Subject: Screw terminal block for our control panels

Hello,

We build control panels and need a feed-through screw terminal block that joins two wires, one from each side. We would take 2,000,000 a year, in blue for neutral conductors. Our aim is a factory cost below €0.25 each. End pieces for a row may be sold separately, and we fit end brackets anyway.

Rail space is short. In a row, each block may use at most 7 mm of rail. It may be 50 mm across the rail, 45 mm high overall and 10 g. It must clip by hand on two rails: 35 mm top-hat rail to IEC 60715 (35 ± 0.3 mm wide, 1 mm thick, 25 mm between its webs) and 32 mm G rail (1.5 mm thick, 16.5 mm opening, one lip 6 mm higher than the other). We must be able to replace one block without dismantling the row.

Wires are 0.5 to 2.5 mm², sometimes 4 mm² solid, stripped 10 mm. The block carries 24 A at 800 V, with 8 kV impulse, to IEC 60947-7-1. A 50 N pull on a wire must free neither the wire nor the block. A wire must not be able to slip past the clamp and look connected.

Our screwdrivers have 0.6 x 3.5 mm blades and are set between 0.4 and 0.6 N m. Fitters lean on them with up to 100 N. They also undo screws much too far, and nothing may drop out when they do.

Neighbouring blocks must accept our bridge links, which use M3 screws, and our 5 mm snap-in markers. In a finished row, a finger must not reach live metal. The panels stand indoors, dry or humid. The blocks must withstand -50 to 100 °C, and the insulation must be flame retardant.

Regards,
Panel purchasing

# The design

**What fills 7 mm of rail**

The width along the rail is the tightest limit, so I start there. Each block needs a clamp around a conductor, and insulation towards the next block. I see two ways to enclose it. Two half shells need a wall on each side. One open tray needs a single wall, because the back of the next block closes its front.

With a 0.6 mm wall, the tray comes to 6.1 mm: 0.6 mm wall, 0.1 mm play, a 5 mm clamp and 0.4 mm play. A second shell makes that 6.7 mm, which still fits. It loses on cost, since it adds 2,000,000 mouldings a year and their assembly. I take the tray. The last block then needs an end plate, and a loose block must not be tightened uncovered.

**Holding the wire**

A screw that presses straight on the wire is the cheapest clamp, but its turning tip would cut fine strands. I use a steel yoke looped round a current bar instead. The screw is threaded through the top of the yoke and stands on the bar. Turning it lifts the yoke, whose floor presses the wire up against the bar. The clamping force closes through metal, and the plastic sees only the driver's push and torque and the wire's pull.

The screw is M2.5 x 0.45. With friction of 0.16, the thread and the tip together act at an effective radius of 0.36 mm, so 0.4 N m gives 400 / 0.36 = 1,100 N. At 0.6 N m it is 1,650 N. Two rubbing faces at a friction of 0.2 then hold the wire with 2 x 0.2 x 1,100 = 440 N, against a pull of 50 N. The lead angle is 3.7 degrees and the friction angle on its sloped flanks about 10.5, so the thread locks itself.

The yoke travels 3.4 mm. Fully open, it leaves 3.4 mm under the bar. The throat in front of it is 3.2 mm wide between the housing and the next block. A 4 mm² solid wire is 2.3 mm thick and passes.

A tab hangs 2.5 mm below the yoke's entry edge and closes the space under the floor. It is 4.8 mm wide, so it covers the throat's full width. With the clamp open, only 0.45 mm remains between the tab and the chamber floor, so lengthening it by more than that would need a deeper chamber. An empty clamp, fully closed, lifts the tab to 3.85 mm above that floor. With the throat's lower edge at 2.7 mm, a gap of 1.15 mm would let wires up to 1 mm² get under the tab. The edge therefore stands at 4 mm, and the tab overlaps it by 0.15 mm. That still leaves a wire 3.2 mm between the edge and the bar's underside.

**Carrying 24 A and the bridge screw**

The bar is 25.2 mm long and 2 mm thick, with 3 mm arms. Its middle widens to 5 mm for the M3 bridge thread, which leaves 2 x 2 = 4 mm² beside the hole, or 6 A/mm². Over the 16 mm between the screws, brass gives about 0.17 mΩ, so 24 A makes 0.1 W.

Copper would run cooler, but there is little heat to save. It also costs more and is softer under the screw tip. At 1,650 N the tip's 1.6 mm flat presses with 820 MPa, which hard brass resists better. I choose C260 brass, tin plated.

**Screws that can't be lost**

Each screw has a 4.4 mm collar below its head. A lip on the back of its bore narrows the passage to 4.15 mm, so the collar snaps in once and stays. When a fitter undoes the screw, it can rise 0.9 mm before the collar meets the lip. The thread must let go before that, or it would drive the collar through. A plain pilot at the tip ends the engagement after 0.75 mm, and the screw then idles. If the yoke sticks on the way down, the lip stops the collar and the screw pushes the yoke free.

**Two rails, one foot**

A separate steel spring foot would bend with less risk, but it adds a piece and an operation. The cost aim decides for a foot moulded with the housing.

For top-hat rail, a rigid hook takes one flange and a spring leg snaps over the other. Their groove roots are 34.4 mm apart, so the leg stays bent by 0.6 mm on a nominal rail and by 0.3 mm on the narrowest. I expect moisture to take up to 0.25 mm of that, so the end brackets remain necessary. The leg's lip moves 1.6 mm to pass the flange, and 1.9 mm on the widest rail. A hook at its end takes a screwdriver for release.

For G rail, a second, slanted leg hooks under the low lip and a notch in a rigid nose takes the high one. The seats are 16.8 mm apart for a 16.5 mm opening. On top-hat rail the slanted leg has to hang free, so its jaw stops 5.3 mm from the hook's root, 0.3 mm clear of the nominal web.

**Closing the row**

The screw's torque tries to swing the bar out of the open face. Over the 24.6 mm between the bar's end supports, 600 N mm gives about 24 N. Two lugs on the back of the next block stand 0.1 mm in front of the bar's arms and take this. Wedges on the same back form the fourth side of the wire funnels. Two 3 mm pegs press into 2.9 mm sockets and keep the row aligned.

**Making the pieces**

The housing is injection moulded in a blue V0 polyamide 6 with a CTI of 600, and has half a degree of draft. A slide forms the two bores, and two blades free the fingers that hold the bar. The foot's large pockets are cored from both faces to a 1.3 mm web, which saves plastic and avoids thick lumps. The bar is stamped, coined and tapped.

The yoke is folded from 0.8 mm DC01 strip, tapped through both laps together, then case hardened and zinc plated. One yoke design serves both ends, turned half round. The screw is cold headed from 23MnB4, thread rolled, hardened and zinc plated. A stock screw has no such collar and pilot, so nothing is bought in.

**Putting it together**

A yoke slides over each arm of the bar. This set is pressed into the open face until two fingers with 0.25 mm barbs snap over the arms. The bores are closed at the front, so the screws come last, from above. Each collar is pushed past its lip and the screw is driven down to the bar. The housings are conditioned in moisture first, because I estimate 3.1% strain in the bore wall at that moment.

**Check against the brief**

- Rail space: met, 6.1 mm per block of the 7 mm allowed. Pegs add 1.5 mm at the free back of a row.
- Size and mass: met, 41.7 x 40.4 mm and 8 g, against 50 x 45 mm and 10 g.
- Clipping on by hand: to be tested. I estimate 14 N to spread the top-hat leg, at 3.0% peak strain, and 3.6% on the widest rail. That is high for a moulded leg, above all in the cold. If samples crack, the leg must be longer. The force for G rail is still to be worked out.
- Replacing one block: partly met. An end bracket must be loosened and the row parted by 1.5 mm on each side of the block. The pegs and wedges rule out a straight pull, so I ask the buyer whether this will do.
- Wire range: met. The thickest wire, at 2.3 mm, passes the 3.2 mm throat, and an empty yoke closes up to the bar for the thinnest. A 10 mm strip reaches well past the screw's axis, 5.9 mm inside the throat.
- 24 A: section as above; temperature rise to be tested.
- 800 V: missed at pollution degree 3, which asks for at least 10 mm of creepage. The clamps must sit 10 - 8.2 = 1.8 mm higher above the G rail, making the block 42.2 mm high, and the funnel walls must reach at least (10 - 8.7) / 2 = 0.65 mm further out at each end, with the extra for thick insulation to be worked out. Lifting the clamps gives a wire's pull about a tenth more leverage on the foot. On top-hat rail the estimated shift would grow from 1.5 to about 1.65 mm, against the hook's 1.7 mm, so the foot has to be worked out along with the lift. The 10 mm counts on a CTI of 600, which I specify for the V0 grade.
- 8 kV: to be tested. I work to 8 mm. Round the wall between neighbouring funnels there is about 8.7 mm when a wire with a 10 mm strip goes fully home. Thick insulation stops sooner in the funnel and leaves less: about 6.5 mm if it is 4 mm across. That is short, so the longer funnel walls must be sized for it before the test. An open clamp's tab stands 8.2 mm above the G rail's high lip. The margins are small.
- 50 N pull, wire in clamp: met by calculation, 440 N.
- 50 N pull, block on top-hat rail: to be tested. I estimate a shift of 1.5 mm in conditioned plastic, and the hook overlaps the flange by 1.7 mm. On the narrowest rail the leg starts 0.3 mm less bent, which could use up that margin. The shift must be worked out there, and the leg stiffened if the hook would let go.
- 50 N pull, block on G rail: missed for a lone block, which I expect to come off at about 20 N on one of its wires. The slanted leg must be stiffer, as the top-hat web leaves its jaw no room to reach further out; its sizes have to be worked out and tested at 50 N, and clipping on will take more force.
- Wire slipping past the clamp: met. Even fully closed, an empty clamp's tab reaches 4 - 3.85 = 0.15 mm below the throat's lower edge. The gap between throat and tab is 0.5 mm, or 0.7 mm with the yoke's play, too narrow for the thinnest wire, at 0.8 mm, to turn down into.
- 0.4 to 0.6 N m: the yoke may yield locally at its windowed bends at 0.6 N m. The steel beside the windows has to be calculated, and the windows narrowed if it is too little. First samples need repeated tightening and a look for cracks. The 0.7 mm slot in a 3.6 mm head takes the 0.6 x 3.5 mm blade.
- 100 N on the driver: to be tested on the plastic ribs and fingers that hold the bar. The bar's arm sees 360 N mm / 1.7 mm³ = 210 MPa, which hard brass takes, as it yields above 400 MPa.
- Nothing drops out: the collar overlaps the lip by 0.25 mm; to be tested.
- Bridge links and markers: to be tested with the customer's own. The bar has an M3 thread and each shoulder an undercut slot, but the links must suit a 6.1 mm pitch.
- Finger safety: met in a covered row without bridge links. The widest slot is 6.9 mm, too narrow for a 12 mm test finger. With links in that slot, it is to be tested.
- -50 to 100 °C and flame: V0 polyamide chosen for both; to be tested on the block.
- €0.25: not costed yet, which has to be done before release. The single tray, the moulded foot, the brass bar and the shared yoke serve it.

**Short creepage and a weak hold on G rail**

The model that follows doesn't yet have the changes for these two. Each of them holds up its release.

design.py (build123d, millimetres) builds the pieces and their assembly, and ends with product, the parts list, where each made piece names the folder of its shop programs. Its other words: bodies: what moves as one, the first standing still; joins: how the copies of a body hold; joints: a tree, each at 0 in the pose drawn; stops: copies that meet at the end of a range; couples: gears, screws, belts and cables; order: each copy with the way it comes from, and how far; show: about six seconds of the product at work; stands: false if it is held, hung or bolted down; mounted: what a wall, door or bench holds; limbs: a latch, tab or flap that bends as part of its piece; yearly: how many are made in a year; spec: the ratings, loads, sizes and flows of such a product.

FILE: design.py
"""Feed-through screw terminal block, 2.5 mm2, with a foot for top-hat and G rail."""
from math import cos, radians, sin, sqrt, tan

from build123d import *


# Rails: top-hat rail IEC 60715 TH 35-7.5, and G rail IEC 60715 G 32
HAT_WIDTH, HAT_SHEET = 35, 1
HAT_WEB = 5.3  # from a flange's edge to the inner face of its web: 5, and 0.3 for the rail's tolerance
G_OPENING, G_SHEET, G_OFFSET = 16.5, 1.5, 6
HAT_PINCH, G_PINCH, RAIL_PLAY = 0.6, 0.3, 0.1  # the legs stay bent by the pinch; on top-hat rail it outlasts 0.3 of tolerance and 0.25 of swelling
HAT_RIGHT, HAT_LOW = 17.4, 4.3  # root and lower face of the rigid hook's groove
HAT_LEFT, HAT_HIGH = HAT_RIGHT - HAT_WIDTH + HAT_PINCH, HAT_LOW + HAT_SHEET + RAIL_PLAY
G_LEFT, G_LOW = -5.6, 1.4  # root of the nose's notch, lower face of the slanted leg's groove
G_RIGHT, G_HIGH = G_LEFT + G_OPENING + G_PINCH, G_LOW + G_SHEET + RAIL_PLAY
G_PAD = G_LOW + G_SHEET + G_OFFSET
G_LIP = HAT_RIGHT - HAT_WEB  # the slanted leg's jaw and toe are cut back to here, to hang free inside top-hat rail

# Housing, lying on its back: levels through its thickness
THICK = 6.1
BACK, LEDGE = 0.6, 1.6  # back wall, and the ledges behind bar and wire
REST = 3.6  # the step beside each rib, which carries the bar under the screwdriver's push
AXIS = 3.2  # plane of the screws and wires
DRAFT = 0.5
LEAN = tan(radians(DRAFT))

# Housing: sizes on its open face, from the middle and from the tips of the legs
HEIGHT, SIDE, FOOT_SIDE, FOOT_TOP, SHOULDER = 40.4, 18.3, 20, 16.1, 5.5
FLOOR, CEILING, SCREW_X = 16.7, 34.3, 8
CHAMBER_IN, CHAMBER_OUT, CHAMBER_END, CHAMBER_STEP = 4.4, 11.9, 12.8, 26.1
NOTCH, NOTCH_LOW, BEAD, BEAD_H = 3.45, 33.4, 0.15, 0.7  # the jumper notch
CHANNEL, WALL_END = 2.8, 29.7
RIB_IN, RIB_OUT, RIB_LEAD = 1.7, 3.5, 1.2
THROAT, THROAT_LOW, THROAT_HIGH = 13.9, 20.7, 24.3  # the lower edge stands above the tip of a closed clamp's tab, so that no wire gets under it
MOUTH_LOW, MOUTH_HIGH, FUNNEL_KNEE = 17, 28.5, (15.9, 28)
GUIDE_H, GUIDE_PLAY = THICK - 2 * AXIS + LEDGE, 0.15  # wedges on the back centre the next block's funnels on its clamps
LUG_SIZE = (0.7, 1.6)  # two lugs on the back keep the ends of the next block's bar in their notches against the screws' torque
FINGER_ROOT, FINGER_TIP, BARB = 2.1, 1, 0.25  # the barbs are only as high as will strip
BARB_RAMP, BARB_LAND = 30, 0.25  # the catch slopes so many degrees off square, to strip off the core
SOCKET_AT, SOCKET_D, SOCKET_RIM = (15.1, 30.4), 2.9, 4.9
SOCKET_DEPTH, PEG_D, PEG_LENGTH, PEG_CHAMFER = 5, 3, 1.5, 0.3  # the pegs press into the next block's sockets
BORE_SIZE, NECK_BACK, NECK_LENGTH, NECK_LEAD = (4.7, 4.6), 1.9, 0.5, 1.5  # each bore's lip ends NECK_BACK behind the screw's axis
RING_AT, RING_D, RING_BORE = (-4.4, 3.4), 4.6, 3.3
POCKET_TOP, OVAL_AT, OVAL_SIZE = 15.3, (7.8, 14.7), (3, 1.3)
POCKET_DEPTH, OVAL_DEPTH, WEB = 3, 4, 1.3  # the large pockets are cored from the back too
# Slots that core the thick corners from the back: x, y, length, angle
PAIRED_CORINGS = [(13.4, 34.9, 5.4, -45), (13.6, 27.4, 1.7, 90), (14.9, 17.6, 3, -40)]
FOOT_CORING, CORING_W, CORING_DEPTH = (4.4, 15.1, 1.8, 0), 1.2, 4.5
SKIM, DECK_STEP, LEG_STEP = 0.1, 16.5, 7  # shallow steps in the open face: their depth and places
MARK_DEPTH = 0.2
LEG_LIP, HOOK_LIP = -15.95, 15.3  # the lips that reach under the flanges; the hook's is lengthened, to stay there when a wire's pull shifts the block
LEG_ROOT, LEG_SPREAD = (-18.8, 12.7), 12.5  # where the spring leg bends, and the degrees that take its lip past the widest rail's flange

# Outlines: corners as (x, y) or (x, y, radius)
SPRING_LEG = [(-FOOT_SIDE, FOOT_TOP, 1.8), (-FOOT_SIDE, 12.5, 15), (-18.4, 6.2, 10), (-18.3, 2.9, 1), (-20.3, 2.9, 0.9), (-20.6, 5.3, 0.4),
              (-21.6, 5.3, 0.6), (-21.7, 2.1, 1.6), (-18.7, -0.4, 1.2), (-16.7, 1.7, 5), (LEG_LIP, HAT_LOW, 0.15), (HAT_LEFT, HAT_LOW, 0.1),
              (HAT_LEFT, HAT_HIGH, 0.1), (-16.2, 5.7, 0.3), (LEG_LIP, 6.4, 0.3), (-17.2, 7, 0.3), (-17.6, 10.5, 20), (-17.6, 14.7, 0.75), (-16.4, 14.7, 0.35)]
NOSE = [(-15.2, G_PAD, 1), (-12.1, G_PAD, 0.5), (-11.5, 9.3, 0.5), (G_LEFT, 9.3, 1), (G_LEFT, G_PAD - G_SHEET, 0.4), (-6.9, 6.2, 0.8),
        (-6.6, 3.4), (-2.2, 3.4), (-2.2, 4.8, 0.5), (4.5, 14.1, 0.9)]
SLANTED_LEG = [(9.7, 4.9, 3), (9.7, 0, 0.8), (G_LIP, 0, 0.8), (G_LIP, G_LOW, 0.2), (G_RIGHT, G_LOW, 0.1), (G_RIGHT, G_HIGH, 0.1), (G_LIP, 3.4, 0.4),
               (G_LIP, 4.7, 0.5), (11.1, 4.7, 0.3), (8, 13.7, 0.9), (10, 13.7, 0.7)]
HOOK = [(13, 5.8, 0.9), (16.5, 5.8, 0.5), (HAT_RIGHT, HAT_HIGH, 0.1), (HAT_RIGHT, HAT_LOW, 0.1), (HOOK_LIP, HAT_LOW, 0.2), (17, 3, 0.6),
        (FOOT_SIDE, 3, 2), (FOOT_SIDE, FOOT_TOP, 1.8)]
POCKETS = [[(-15.2, POCKET_TOP, 0.9), (-14.1, 10.1, 0.4), (-12.6, 10.1, 0.3), (-12.1, 10.7, 0.3), (-4.2, 10.7, 2.3), (-4.2, 5.8, 0.3),
            (-3.1, 5.8, 0.3), (3.8, POCKET_TOP, 0.9)],
           [(11.1, POCKET_TOP, 0.9), (14, 7.1, 0.5), (18.7, 7.1, 0.9), (18.7, POCKET_TOP, 0.9)]]
MARKER_SLOT = [(2.6, 0, 0.3), (2.15, 0.45, 0.3), (2.15, 1, 0.3), (2.65, 1.55, 0.3), (2.2, 2, 0.3)]  # one half, along and into the shoulder, for 5 mm markers
PAIRED_MARKS = [(5.5, 36.6, 1.9), (11.5, 36.6, 1.9), (12.6, 39.5, 0.9), (17.4, 34.6, 1), (2.6, 20.7, 1.4)]  # ejector marks: x, y, diameter
FOOT_MARKS = [(-18.7, 14.2, 1.4), (-18.7, 1.6, 1.4), (-21.1, 4.4, 0.9), (4.8, 15.3, 1.4), (10.6, 3.9, 1.4), (18.7, 5.9, 2)]

# Current bar
BAR_LENGTH, BAR_T, BAR_Z = 25.2, 2, 23.9  # of one thickness between its ends
BAR_TOP, BAR_PLAY = BAR_Z + BAR_T, 0.1
BAR_LEAD, BAR_RISE = 0.6, THROAT_HIGH - BAR_Z  # the ends are coined up to the throat's roof, and lead the wire in
ARM_W, HUB_W = 3, 5
HUB_LENGTH, HUB_FLAT, HUB_R = 5.3, 3, 0.9
JUMPER_THREAD, JUMPER_PITCH = 3, 0.5  # M3

# Coined grooves that bite the wire: under the bar's arms, and in the yoke's floor
GROOVE_W, GROOVE_DEPTH, GROOVE_PITCH = 0.4, 0.15, 1.25
BAR_GROOVES = [side * (SCREW_X + k * GROOVE_PITCH) for side in (-1, 1) for k in range(-3, 4)]
YOKE_GROOVES, YOKE_GROOVE_LENGTH = [(k + 0.5) * GROOVE_PITCH for k in range(-2, 2)], 2.2

# Yoke, about the screw's axis, its entry toward +x
STRIP, BEND_R = 0.8, 0.4
YOKE_W = 5
YOKE_H, YOKE_IN, YOKE_OUT, YOKE_Z = 8, 3.4, 3.6, 19.8
FLOOR_OUT, FLARE_Z = 3, 4.5  # the walls' entry edges slope back to the floor
LAP_GAP = 0.1  # the two laps are tapped as one
LAP_Z = YOKE_H - 2 * STRIP - LAP_GAP  # underside of the lower lap
LOWER_LAP_END, UPPER_LAP_END = 1.45, 2.2
THREAD_MOUTH = 2.8  # the countersink that finds the screw's pilot
TONGUE_W, WINDOW_W, WINDOW_R = 2.4, 2.8, 0.3
WINDOW_Z, LOCK_Z, WINDOW_ANGLE = 5.3, LAP_Z - LAP_GAP, 35  # both windows end part way round the top bends, one just over the tongue
TAB_X, TAB_DROP, TAB_R = 4.3, 2.5, 0.5
TAB_NECK, TAB_W, WING_DROP, WING_R = 2.4, 4.8, 0.1, 0.3  # below its neck the tab has two wings, and covers the throat's whole width

# Screw, from its tip
THREAD, PITCH, SHANK = 2.5, 0.45, 6.9
COLLAR_D, COLLAR_H, HEAD_D = 4.4, 0.6, 3.7
HEAD_H, HEAD_TOP_D, SLOT_W, SLOT_DEPTH = 2.3, 3.6, 0.7, 0.9  # for a 0.6 x 3.5 blade
TIP_D, TIP_LENGTH = 1.9, 0.55  # a plain pilot: undone too far, the screw idles on it in the yoke before its collar meets the lip

UPWARD = (Align.CENTER, Align.CENTER, Align.MIN)


def mirrored(corners):
    """The other half of a symmetric outline."""
    return [(-x, *rest) for x, *rest in reversed(corners)]


def profile(corners):
    """A face from corners (x, y) or (x, y, radius)."""
    with BuildSketch() as sketch:
        with BuildLine():
            Polyline([c[:2] for c in corners], close=True)
        make_face()
        for x, y, radius in (c for c in corners if len(c) == 3):
            fillet(sketch.vertices().sort_by_distance((x, y, 0))[0], radius)
    face = sketch.face()
    return face if face.normal_at().Z > 0 else -face


def drafted(face, start, end):
    """A prism of that face which narrows by the mould's draft from one level to the other."""
    root = Plane((0, 0, start), z_dir=(0, 0, end - start))
    with BuildPart() as prism:
        extrude(Pos(Z=start) * face, abs(end - start), dir=root.z_dir)
        draft(prism.faces().filter_by(Axis.Z, reverse=True), root, DRAFT)
    return prism.part


def marker_slot():
    """Corners of the undercut slot in the right shoulder, from below."""
    x, y, k = SIDE - SHOULDER / 2, HEIGHT - SHOULDER / 2, sqrt(0.5)
    return [(x + k * (along - into), y - k * (along + into), r) for along, into, r in MARKER_SLOT + mirrored(MARKER_SLOT)]


def bores():
    """The screwdriver's two bores. A screw's collar is pressed past a lip on the thick back wall, which keeps the screw from falling out."""
    start, neck, wall = CEILING - SKIM, CEILING + NECK_LENGTH, BORE_SIZE[1] / 2
    lip = [(-wall, start), (-NECK_BACK, start), (-NECK_BACK - LEAN * NECK_LENGTH, neck), (-wall, neck + NECK_LEAD)]
    with BuildSketch() as mouth:
        with Locations((SCREW_X, AXIS)):
            SlotOverall(*BORE_SIZE)
    with BuildPart() as bore:
        add(Plane.XZ.offset(-HEIGHT) * drafted(mouth.face(), 0, HEIGHT - start))
        with BuildSketch(Plane.ZY.offset(-SCREW_X)):
            with Locations((AXIS, 0)):
                add(profile(lip))
        extrude(amount=BORE_SIZE[0], both=True, mode=Mode.SUBTRACT)
        mirror(about=Plane.YZ)
    return bore.part


def finger_room():
    """Corners, across the thickness, of the gap into which a finger bends."""
    return [(BAR_TOP + FINGER_TIP, THICK), (BAR_TOP + FINGER_ROOT, LEDGE), (WALL_END, LEDGE), (WALL_END + LEAN * (THICK - LEDGE), THICK)]


def guides():
    """On the back: the wedges that stand in the next block's funnels as their fourth side, and the lugs that back its bar."""
    funnel = [(CHAMBER_END, THROAT_LOW), (THROAT, THROAT_LOW), (SIDE, MOUTH_LOW), (SIDE, MOUTH_HIGH), FUNNEL_KNEE, (THROAT, THROAT_HIGH),
              (CHAMBER_END, THROAT_HIGH)]
    with BuildSketch() as outline:
        add(profile(funnel))
        offset(amount=-GUIDE_PLAY, kind=Kind.INTERSECTION)
        with Locations((CHAMBER_END - GUIDE_PLAY, BAR_TOP)):
            Rectangle(*LUG_SIZE, align=Align.MAX)
    with BuildPart() as wedges:
        add([drafted(face, 0, -GUIDE_H) for face in outline.faces()])
        with BuildSketch(Plane.XZ):
            add(profile([(THROAT, -GUIDE_H), (SIDE, -GUIDE_H), (SIDE, 0)]))
        extrude(amount=-HEIGHT, mode=Mode.SUBTRACT)
        mirror(about=Plane.YZ)
    return wedges.part


def make_housing():
    catch = AXIS + ARM_W / 2 + BAR_PLAY
    crest = catch + BARB * tan(radians(BARB_RAMP))
    deck = [(SIDE, MOUTH_LOW), (THROAT, THROAT_LOW, 0.3), (CHAMBER_END, THROAT_LOW, 0.2), (CHAMBER_END, FLOOR), (RIB_OUT, FLOOR),
            (RIB_OUT, BAR_Z + SKIM, 0.4), (RIB_IN, BAR_Z + SKIM, 0.4), (RIB_IN, FLOOR)]
    shoulder = [(SIDE, HEIGHT - SHOULDER, 0.5), (SIDE - SHOULDER, HEIGHT, 0.5)]
    tower = [(CHAMBER_IN, BAR_TOP - 2 * BARB), (CHAMBER_IN, CEILING), (CHAMBER_OUT, CEILING), (CHAMBER_OUT, CHAMBER_STEP, 0.3),
             (CHAMBER_END, CHAMBER_STEP), (CHAMBER_END, THROAT_HIGH, 0.2), (THROAT, THROAT_HIGH, 0.2), FUNNEL_KNEE, (SIDE, MOUTH_HIGH),
             shoulder[0], *marker_slot(), shoulder[1], (NOTCH - BEAD, HEIGHT, 0.3), (NOTCH - BEAD, HEIGHT - BEAD_H + BEAD, 0.2),
             (NOTCH, HEIGHT - BEAD_H), (NOTCH, NOTCH_LOW)]
    wall = [(SIDE, FOOT_TOP), *shoulder, (NOTCH + BACK, HEIGHT), (NOTCH + BACK, NOTCH_LOW)]
    sockets = [SOCKET_AT, *mirrored([SOCKET_AT])]
    with BuildPart() as housing:
        # Sloping funnel floors, and the ledges that guide the yokes and seat the bar
        with BuildSketch(Plane.XZ.offset(-MOUTH_LOW + SKIM)):
            add(profile([(CHAMBER_END, 0), (SIDE, 0), (SIDE - LEAN * BACK, BACK), (THROAT, LEDGE), (CHAMBER_END + LEAN * LEDGE, LEDGE)]))
        extrude(amount=MOUTH_LOW - MOUTH_HIGH - 2 * SKIM)
        for x0, x1, low, top, level in ((CHANNEL, CHAMBER_IN, FOOT_TOP, BAR_TOP, LEDGE), (CHANNEL, CHAMBER_IN, FOOT_TOP, BAR_Z, REST),
                                        (CHAMBER_OUT, THROAT, BAR_Z, MOUTH_HIGH, LEDGE)):
            add(drafted(profile([(x0, low), (x1, low), (x1, top), (x0, top)]), 0, level))
        mirror(about=Plane.YZ)
        # Back wall, towers, and the foot with the funnels' lower lips and the ribs
        add(drafted(profile(wall + mirrored(wall)), 0, BACK))
        add(drafted(profile(tower + mirrored(tower)), 0, THICK))
        add(drafted(profile(SPRING_LEG + NOSE + SLANTED_LEG + HOOK + deck + mirrored(deck)), 0, THICK))
        # Two fingers: room to bend above them, and below them the bar's seat behind a barb
        with BuildSketch(Plane.YZ):
            add(profile(finger_room()))
            add(profile([(BAR_Z, LEDGE), (BAR_TOP, LEDGE), (BAR_TOP, catch), (BAR_TOP - BARB, crest), (BAR_TOP - BARB, crest + BARB_LAND),
                         (BAR_TOP + SKIM, THICK), (BAR_Z - RIB_LEAD, THICK), (BAR_Z, crest + BARB_LAND)]))
        extrude(amount=CHAMBER_IN, both=True, mode=Mode.SUBTRACT)
        with Locations((0, BAR_Z, BACK)):
            Box(2 * CHANNEL, BAR_T, THICK, align=(Align.CENTER, Align.MIN, Align.MIN), mode=Mode.SUBTRACT)
        # Jumper channel, round at the back
        with BuildSketch(Plane.XZ.offset(-BAR_TOP)):
            with Locations((0, AXIS)):
                Circle(CHANNEL)
            split(bisect_by=Plane.XZ.offset(-BACK), keep=Keep.BOTTOM)
            side = [(CHANNEL, AXIS), (CHANNEL + LEAN * (THICK - AXIS), THICK)]
            add(profile(side + mirrored(side)))
        extrude(amount=BAR_TOP - NOTCH_LOW, mode=Mode.SUBTRACT)
        add(bores(), mode=Mode.SUBTRACT)
        # Pockets of the foot, from both sides
        for pocket in POCKETS:
            add(drafted(profile(pocket), THICK, THICK - POCKET_DEPTH), mode=Mode.SUBTRACT)
            add(drafted(profile(pocket), 0, THICK - POCKET_DEPTH - WEB), mode=Mode.SUBTRACT)
        with BuildSketch(mode=Mode.PRIVATE) as oval:
            with Locations(OVAL_AT):
                SlotOverall(*OVAL_SIZE)
        add(drafted(oval.face(), THICK, THICK - OVAL_DEPTH), mode=Mode.SUBTRACT)
        with BuildSketch(mode=Mode.PRIVATE) as corings:
            for x, y, length, angle in [FOOT_CORING, *PAIRED_CORINGS, *((-x, y, length, -angle) for x, y, length, angle in PAIRED_CORINGS)]:
                with Locations((x, y)):
                    SlotOverall(length, CORING_W, rotation=angle)
        add([drafted(face, 0, CORING_DEPTH) for face in corings.faces()], mode=Mode.SUBTRACT)
        # Wedges and lugs, ring, sockets and pegs
        add(guides())
        with Locations(RING_AT):
            Cone(RING_D / 2, RING_D / 2 - LEAN * THICK, THICK, align=UPWARD)
            Cone(RING_BORE / 2 - LEAN * THICK, RING_BORE / 2, THICK, align=UPWARD, mode=Mode.SUBTRACT)
        with Locations([(*at, THICK - SOCKET_DEPTH) for at in sockets]):
            Cone(SOCKET_D / 2 - LEAN * SOCKET_DEPTH, SOCKET_D / 2, SOCKET_DEPTH, align=UPWARD, mode=Mode.SUBTRACT)
        with Locations([(*at, -PEG_LENGTH) for at in sockets]):
            Cone(PEG_D / 2 - LEAN * PEG_LENGTH, PEG_D / 2, PEG_LENGTH, align=UPWARD)
        chamfer(housing.edges().group_by(Axis.Z)[0], PEG_CHAMFER)
        # Ejector marks, the rims of sockets and ring, and the steps at the deck and the leg's tip
        rims = [(*at, SOCKET_RIM) for at in sockets] + [(*RING_AT, RING_D + 2 * MARK_DEPTH)]
        for x, y, d in PAIRED_MARKS + mirrored(PAIRED_MARKS) + FOOT_MARKS + rims:
            with Locations((x, y, THICK - MARK_DEPTH)):
                Cone(d / 2 - MARK_DEPTH, d / 2, MARK_DEPTH, align=UPWARD, mode=Mode.SUBTRACT)
        with BuildSketch(Plane.XY.offset(THICK)):
            with Locations((0, DECK_STEP)):
                Rectangle(2 * FOOT_SIDE, BAR_Z - DECK_STEP, align=(Align.CENTER, Align.MIN))
            with Locations((LEG_LIP, LEG_STEP)):
                Rectangle(FOOT_SIDE, FOOT_TOP, align=Align.MAX)
        extrude(amount=-SKIM, mode=Mode.SUBTRACT)
    return housing.part


def bar_edge():
    """One edge of the bar, from the end of an arm to the flat of the wide middle."""
    return [(BAR_LENGTH / 2, ARM_W / 2), (HUB_LENGTH / 2, ARM_W / 2, HUB_R / 3),
            (HUB_LENGTH / 2 - HUB_R / 2, HUB_W / 2 - HUB_R / 4, HUB_R), (HUB_FLAT / 2, HUB_W / 2)]


def make_bar():
    half = bar_edge() + mirrored(bar_edge())
    with BuildPart() as bar:
        extrude(profile(half + [(-x, -y, *r) for x, y, *r in half]), BAR_T)
        Hole(JUMPER_THREAD / 2)
        with BuildSketch(Plane.XZ):
            with Locations([(x, 0) for x in BAR_GROOVES]):
                add(profile([(-GROOVE_W / 2, 0), (GROOVE_W / 2, 0), (0, GROOVE_DEPTH)]))
            lead = [(BAR_LENGTH / 2 - BAR_LEAD, 0), (BAR_LENGTH / 2, 0), (BAR_LENGTH / 2, BAR_RISE)]
            add([profile(lead), profile(mirrored(lead))])
        extrude(amount=ARM_W / 2, both=True, mode=Mode.SUBTRACT)
    return bar.part

def make_yoke():
    outer, inner, big = YOKE_W / 2, YOKE_W / 2 - STRIP, BEND_R + STRIP
    flat, slant = outer - big, radians(WINDOW_ANGLE)
    with BuildPart() as yoke:
        # The strip, from the lower lap round the floor to the upper lap
        with BuildSketch(Plane.YZ):
            add(profile([(0, LAP_Z + STRIP), (outer, LAP_Z + STRIP, big), (outer, 0, big), (-outer, 0, big), (-outer, YOKE_H, big),
                         (UPPER_LAP_END, YOKE_H), (UPPER_LAP_END, YOKE_H - STRIP), (-inner, YOKE_H - STRIP, BEND_R),
                         (-inner, STRIP, BEND_R), (inner, STRIP, BEND_R), (inner, LAP_Z, BEND_R), (0, LAP_Z)]))
        extrude(amount=YOKE_OUT, both=True)
        with BuildSketch(Plane.XZ):
            add(profile([(-YOKE_IN, 0), (FLOOR_OUT, 0), (FLOOR_OUT, big), (YOKE_OUT, FLARE_Z), (YOKE_OUT, YOKE_H), (-YOKE_IN, YOKE_H)]))
        extrude(amount=outer, both=True, mode=Mode.INTERSECT)
        # A window with round corners through each top bend
        with BuildSketch(Plane.YZ):
            for way, sill, centre in ((1, WINDOW_Z, LAP_Z - BEND_R), (-1, LOCK_Z, YOKE_H - big)):
                add(profile([(way * flat, sill), (way * outer, sill), (way * outer, centre + big * cos(slant)),
                             (way * (flat + big * sin(slant)), centre + big * cos(slant)), (way * flat, centre)]))
        extrude(amount=WINDOW_W / 2, both=True, mode=Mode.SUBTRACT)
        fillet([edge for edge in yoke.edges(Select.LAST).filter_by(Plane.YZ).filter_by(GeomType.LINE) if abs(edge.tangent_at().Y) > 0.1], WINDOW_R)
        # End of the lower lap with its locking tongue, and the nose of the upper lap
        with BuildSketch(Plane.XY.offset(LAP_Z)):
            add(profile([(-YOKE_IN, 0), (-YOKE_IN, -LOWER_LAP_END), (YOKE_OUT, -LOWER_LAP_END), (YOKE_OUT, 0)]))
            Rectangle(TONGUE_W, outer, align=(Align.CENTER, Align.MAX))
        with BuildSketch(Plane.XY.offset(YOKE_H - STRIP)):
            Rectangle(TONGUE_W, outer, align=(Align.CENTER, Align.MIN))
        extrude(amount=STRIP)
        # Guard tab
        with BuildSketch(Plane.XZ):
            add(profile([(0, 0), (TAB_X - STRIP, 0, TAB_R), (TAB_X - STRIP, -TAB_DROP), (TAB_X, -TAB_DROP), (TAB_X, STRIP, TAB_R + STRIP), (0, STRIP)]))
        extrude(amount=TAB_NECK / 2, both=True)
        with BuildSketch(Plane.YZ.offset(TAB_X)):
            wing = [(TAB_NECK / 2, -TAB_DROP), (TAB_W / 2, -TAB_DROP), (TAB_W / 2, -WING_DROP, WING_R), (TAB_NECK / 2, -WING_DROP)]
            add([profile(wing), profile(mirrored(wing))])
        extrude(amount=-STRIP)
        # Grooves, and the thread through both laps
        with BuildSketch(Plane.XZ):
            with Locations([(x, STRIP) for x in YOKE_GROOVES]):
                add(profile([(-GROOVE_W / 2, 0), (GROOVE_W / 2, 0), (0, -GROOVE_DEPTH)]))
        extrude(amount=YOKE_GROOVE_LENGTH / 2, both=True, mode=Mode.SUBTRACT)
        with Locations((0, 0, YOKE_H)):
            CounterSinkHole(THREAD / 2, THREAD_MOUTH / 2, YOKE_H - LAP_Z, 90)
    return yoke.part


def screw_outline(shank_d):
    """Half of the screw's section, from the tip to the top of the head."""
    collar, top = SHANK + COLLAR_H, SHANK + HEAD_H
    return [(0, 0), (TIP_D / 2, 0, 0.15), (TIP_D / 2, TIP_LENGTH), (shank_d / 2, TIP_LENGTH + (shank_d - TIP_D) / 2), (shank_d / 2, SHANK, 0.2),
            (COLLAR_D / 2, SHANK, 0.3), (COLLAR_D / 2, collar, 0.25), (HEAD_D / 2, collar, 0.05), (HEAD_TOP_D / 2, top, 0.3), (0, top)]


def make_screw():
    with BuildPart() as screw:
        with BuildSketch(Plane.XZ):
            add(profile(screw_outline(THREAD)))
        revolve(axis=Axis.Z)
        with Locations((0, 0, SHANK + HEAD_H)):
            Box(COLLAR_D, SLOT_W, 2 * SLOT_DEPTH, mode=Mode.SUBTRACT)
    return screw.part


if __name__ == "__main__":
    housing, bar, yoke, screw = make_housing(), make_bar(), make_yoke(), make_screw()
    assembly = Compound(children=[
        Location((0, 0, 0), (90, 0, 0)) * housing,  # Housing-1
        Location((0, -AXIS, BAR_Z)) * bar,  # Current bar-1
        Location((-SCREW_X, -AXIS, YOKE_Z), (0, 0, 180)) * yoke,  # Yoke-1
        Location((SCREW_X, -AXIS, YOKE_Z)) * yoke,  # Yoke-2
        Location((-SCREW_X, -AXIS, BAR_TOP)) * screw,  # Clamp screw-1
        Location((SCREW_X, -AXIS, BAR_TOP)) * screw,  # Clamp screw-2
    ])

# The yoke's travel, from its lower lap on the bar to its floor under the bar; the arm's edges meet the bends' radii first
CORNER = BEND_R - sqrt(BEND_R**2 - (ARM_W / 2 - YOKE_W / 2 + STRIP + BEND_R) ** 2)
OPEN, SHUT = BAR_TOP - YOKE_Z - LAP_Z + CORNER, BAR_Z - YOKE_Z - STRIP - CORNER
RISE = PITCH / 360
CLAMPS = [("left", -SCREW_X, "Yoke-1", "Clamp screw-1"), ("right", SCREW_X, "Yoke-2", "Clamp screw-2")]

product = {
    "name": "DIN rail screw terminal block, 2.5 mm2",
    "yearly": 2000000,
    "pieces": {
        "Housing": {"folder": "housing", "material": "PA6 V0", "finish": "#66aeeb plastic"},
        "Current bar": {"folder": "current_bar", "material": "brass C260", "finish": "tin",
                        "threads": [{"male": False, "d": JUMPER_THREAD, "pitch": JUMPER_PITCH, "from": [0, 0, 0], "to": [0, 0, BAR_T]}]},
        "Yoke": {"folder": "yoke", "material": "steel DC01", "finish": "zinc steel",
                 "threads": [{"male": False, "d": THREAD, "pitch": PITCH, "from": [0, 0, LAP_Z], "to": [0, 0, YOKE_H]}]},
        "Clamp screw": {"folder": "clamp_screw", "material": "bolt steel 23MnB4", "finish": "zinc steel",
                        "threads": [{"male": True, "d": THREAD, "pitch": PITCH, "from": [0, 0, TIP_LENGTH], "to": [0, 0, SHANK - 1.5 * PITCH]}]},
    },
    "bodies": {"frame": ["Housing-1", "Current bar-1"],
               **{f"{side} yoke": [yoke] for side, x, yoke, screw in CLAMPS},
               **{f"{side} screw": [screw] for side, x, yoke, screw in CLAMPS}},
    # A screw's collar snaps past the lip of its bore; after that the screw is only captive and turns freely
    "joins": [["Current bar-1", "Housing-1", "snap"], *([screw, "Housing-1", "snap"] for *_, screw in CLAMPS)],
    "joints": [joint for side, x, yoke, screw in CLAMPS for joint in (
        {"name": f"{side} screw", "type": "hinge", "on": "frame", "moves": f"{side} screw", "at": [x, -AXIS, CEILING], "axis": [0, 0, -1],
         "range": [OPEN / RISE, SHUT / RISE]},
        {"name": f"{side} clamp", "type": "slide", "on": "frame", "moves": f"{side} yoke", "at": [x, -AXIS, BAR_Z], "axis": [0, 0, 1],
         "range": [OPEN, SHUT]})],
    "couples": [{"follows": f"{side} clamp", "drive": f"{side} screw", "ratio": RISE, "between": [yoke, screw]} for side, x, yoke, screw in CLAMPS],
    "stops": [{"joint": f"{side} clamp", "at": at, "between": [yoke, "Current bar-1"]} for side, x, yoke, screw in CLAMPS for at in (OPEN, SHUT)],
    "limbs": [{"name": "rail latch", "of": "Housing-1", "box": [[-22, -1, -1], [LEG_LIP - 0.03, LEG_ROOT[1], THICK + 1]],
               "at": [LEG_ROOT[0], -AXIS, LEG_ROOT[1]], "axis": [0, 1, 0], "range": [0, LEG_SPREAD]}],
    "order": [{"put": ["Housing-1"]},
              {"group": "metalwork", "steps": [{"put": ["Current bar-1"]},
                                               {"put": ["Yoke-1"], "from": [-1, 0, 0], "travel": 12},
                                               {"put": ["Yoke-2"], "from": [1, 0, 0], "travel": 12}]},
              {"put": ["@metalwork"], "from": [0, -1, 0], "travel": 10},
              {"put": ["Clamp screw-1", "Clamp screw-2"], "from": [0, 0, 1], "travel": 16}],  # pressed past the lip with the pilot in the yoke, then screwed in
    "show": [{"move": {"left screw": SHUT / RISE}, "seconds": 1.5}, {"move": {"right screw": SHUT / RISE}, "seconds": 1.5},
             {"move": {"left screw": 0, "right screw": 0}, "seconds": 1.5},
             {"move": {"rail latch": LEG_SPREAD}, "seconds": 0.8}, {"move": {"rail latch": 0}, "seconds": 0.7}],
    "spec": {"size": [41.7, THICK + PEG_LENGTH, HEIGHT], "grams": 8, "volts": 800, "amps": 24, "celsius": [-50, 100],
             "mates": [["Current bar-1", "M3"]],
             # The hand turns a screwdriver with a 0.6 x 3.5 blade: 0.4 N m clamps with 1100 N, and the most, 0.6 N m, with 1650 N
             "work": [{"drive": f"{side} screw", "by": "hand", "out": f"{side} clamp", "travel": round(SHUT - OPEN, 1), "newtons": 1100} for side, *_ in CLAMPS],
             "loads": [{"joint": f"{side} screw", "newton_metres": 0.6} for side, *_ in CLAMPS]
                      + [{"on": "Current bar-1", "newtons": 50, "way": [1, 0, 0], "at": [SCREW_X, -AXIS, BAR_Z]},  # the wire's pull
                         {"on": "Current bar-1", "newtons": 100, "way": [0, 0, -1], "at": [SCREW_X, -AXIS, BAR_TOP]}]},  # the screwdriver's push
    "stands": False,
    "mounted": ["Housing-1"],  # on a rail, with the next block or an end plate over its open face
}
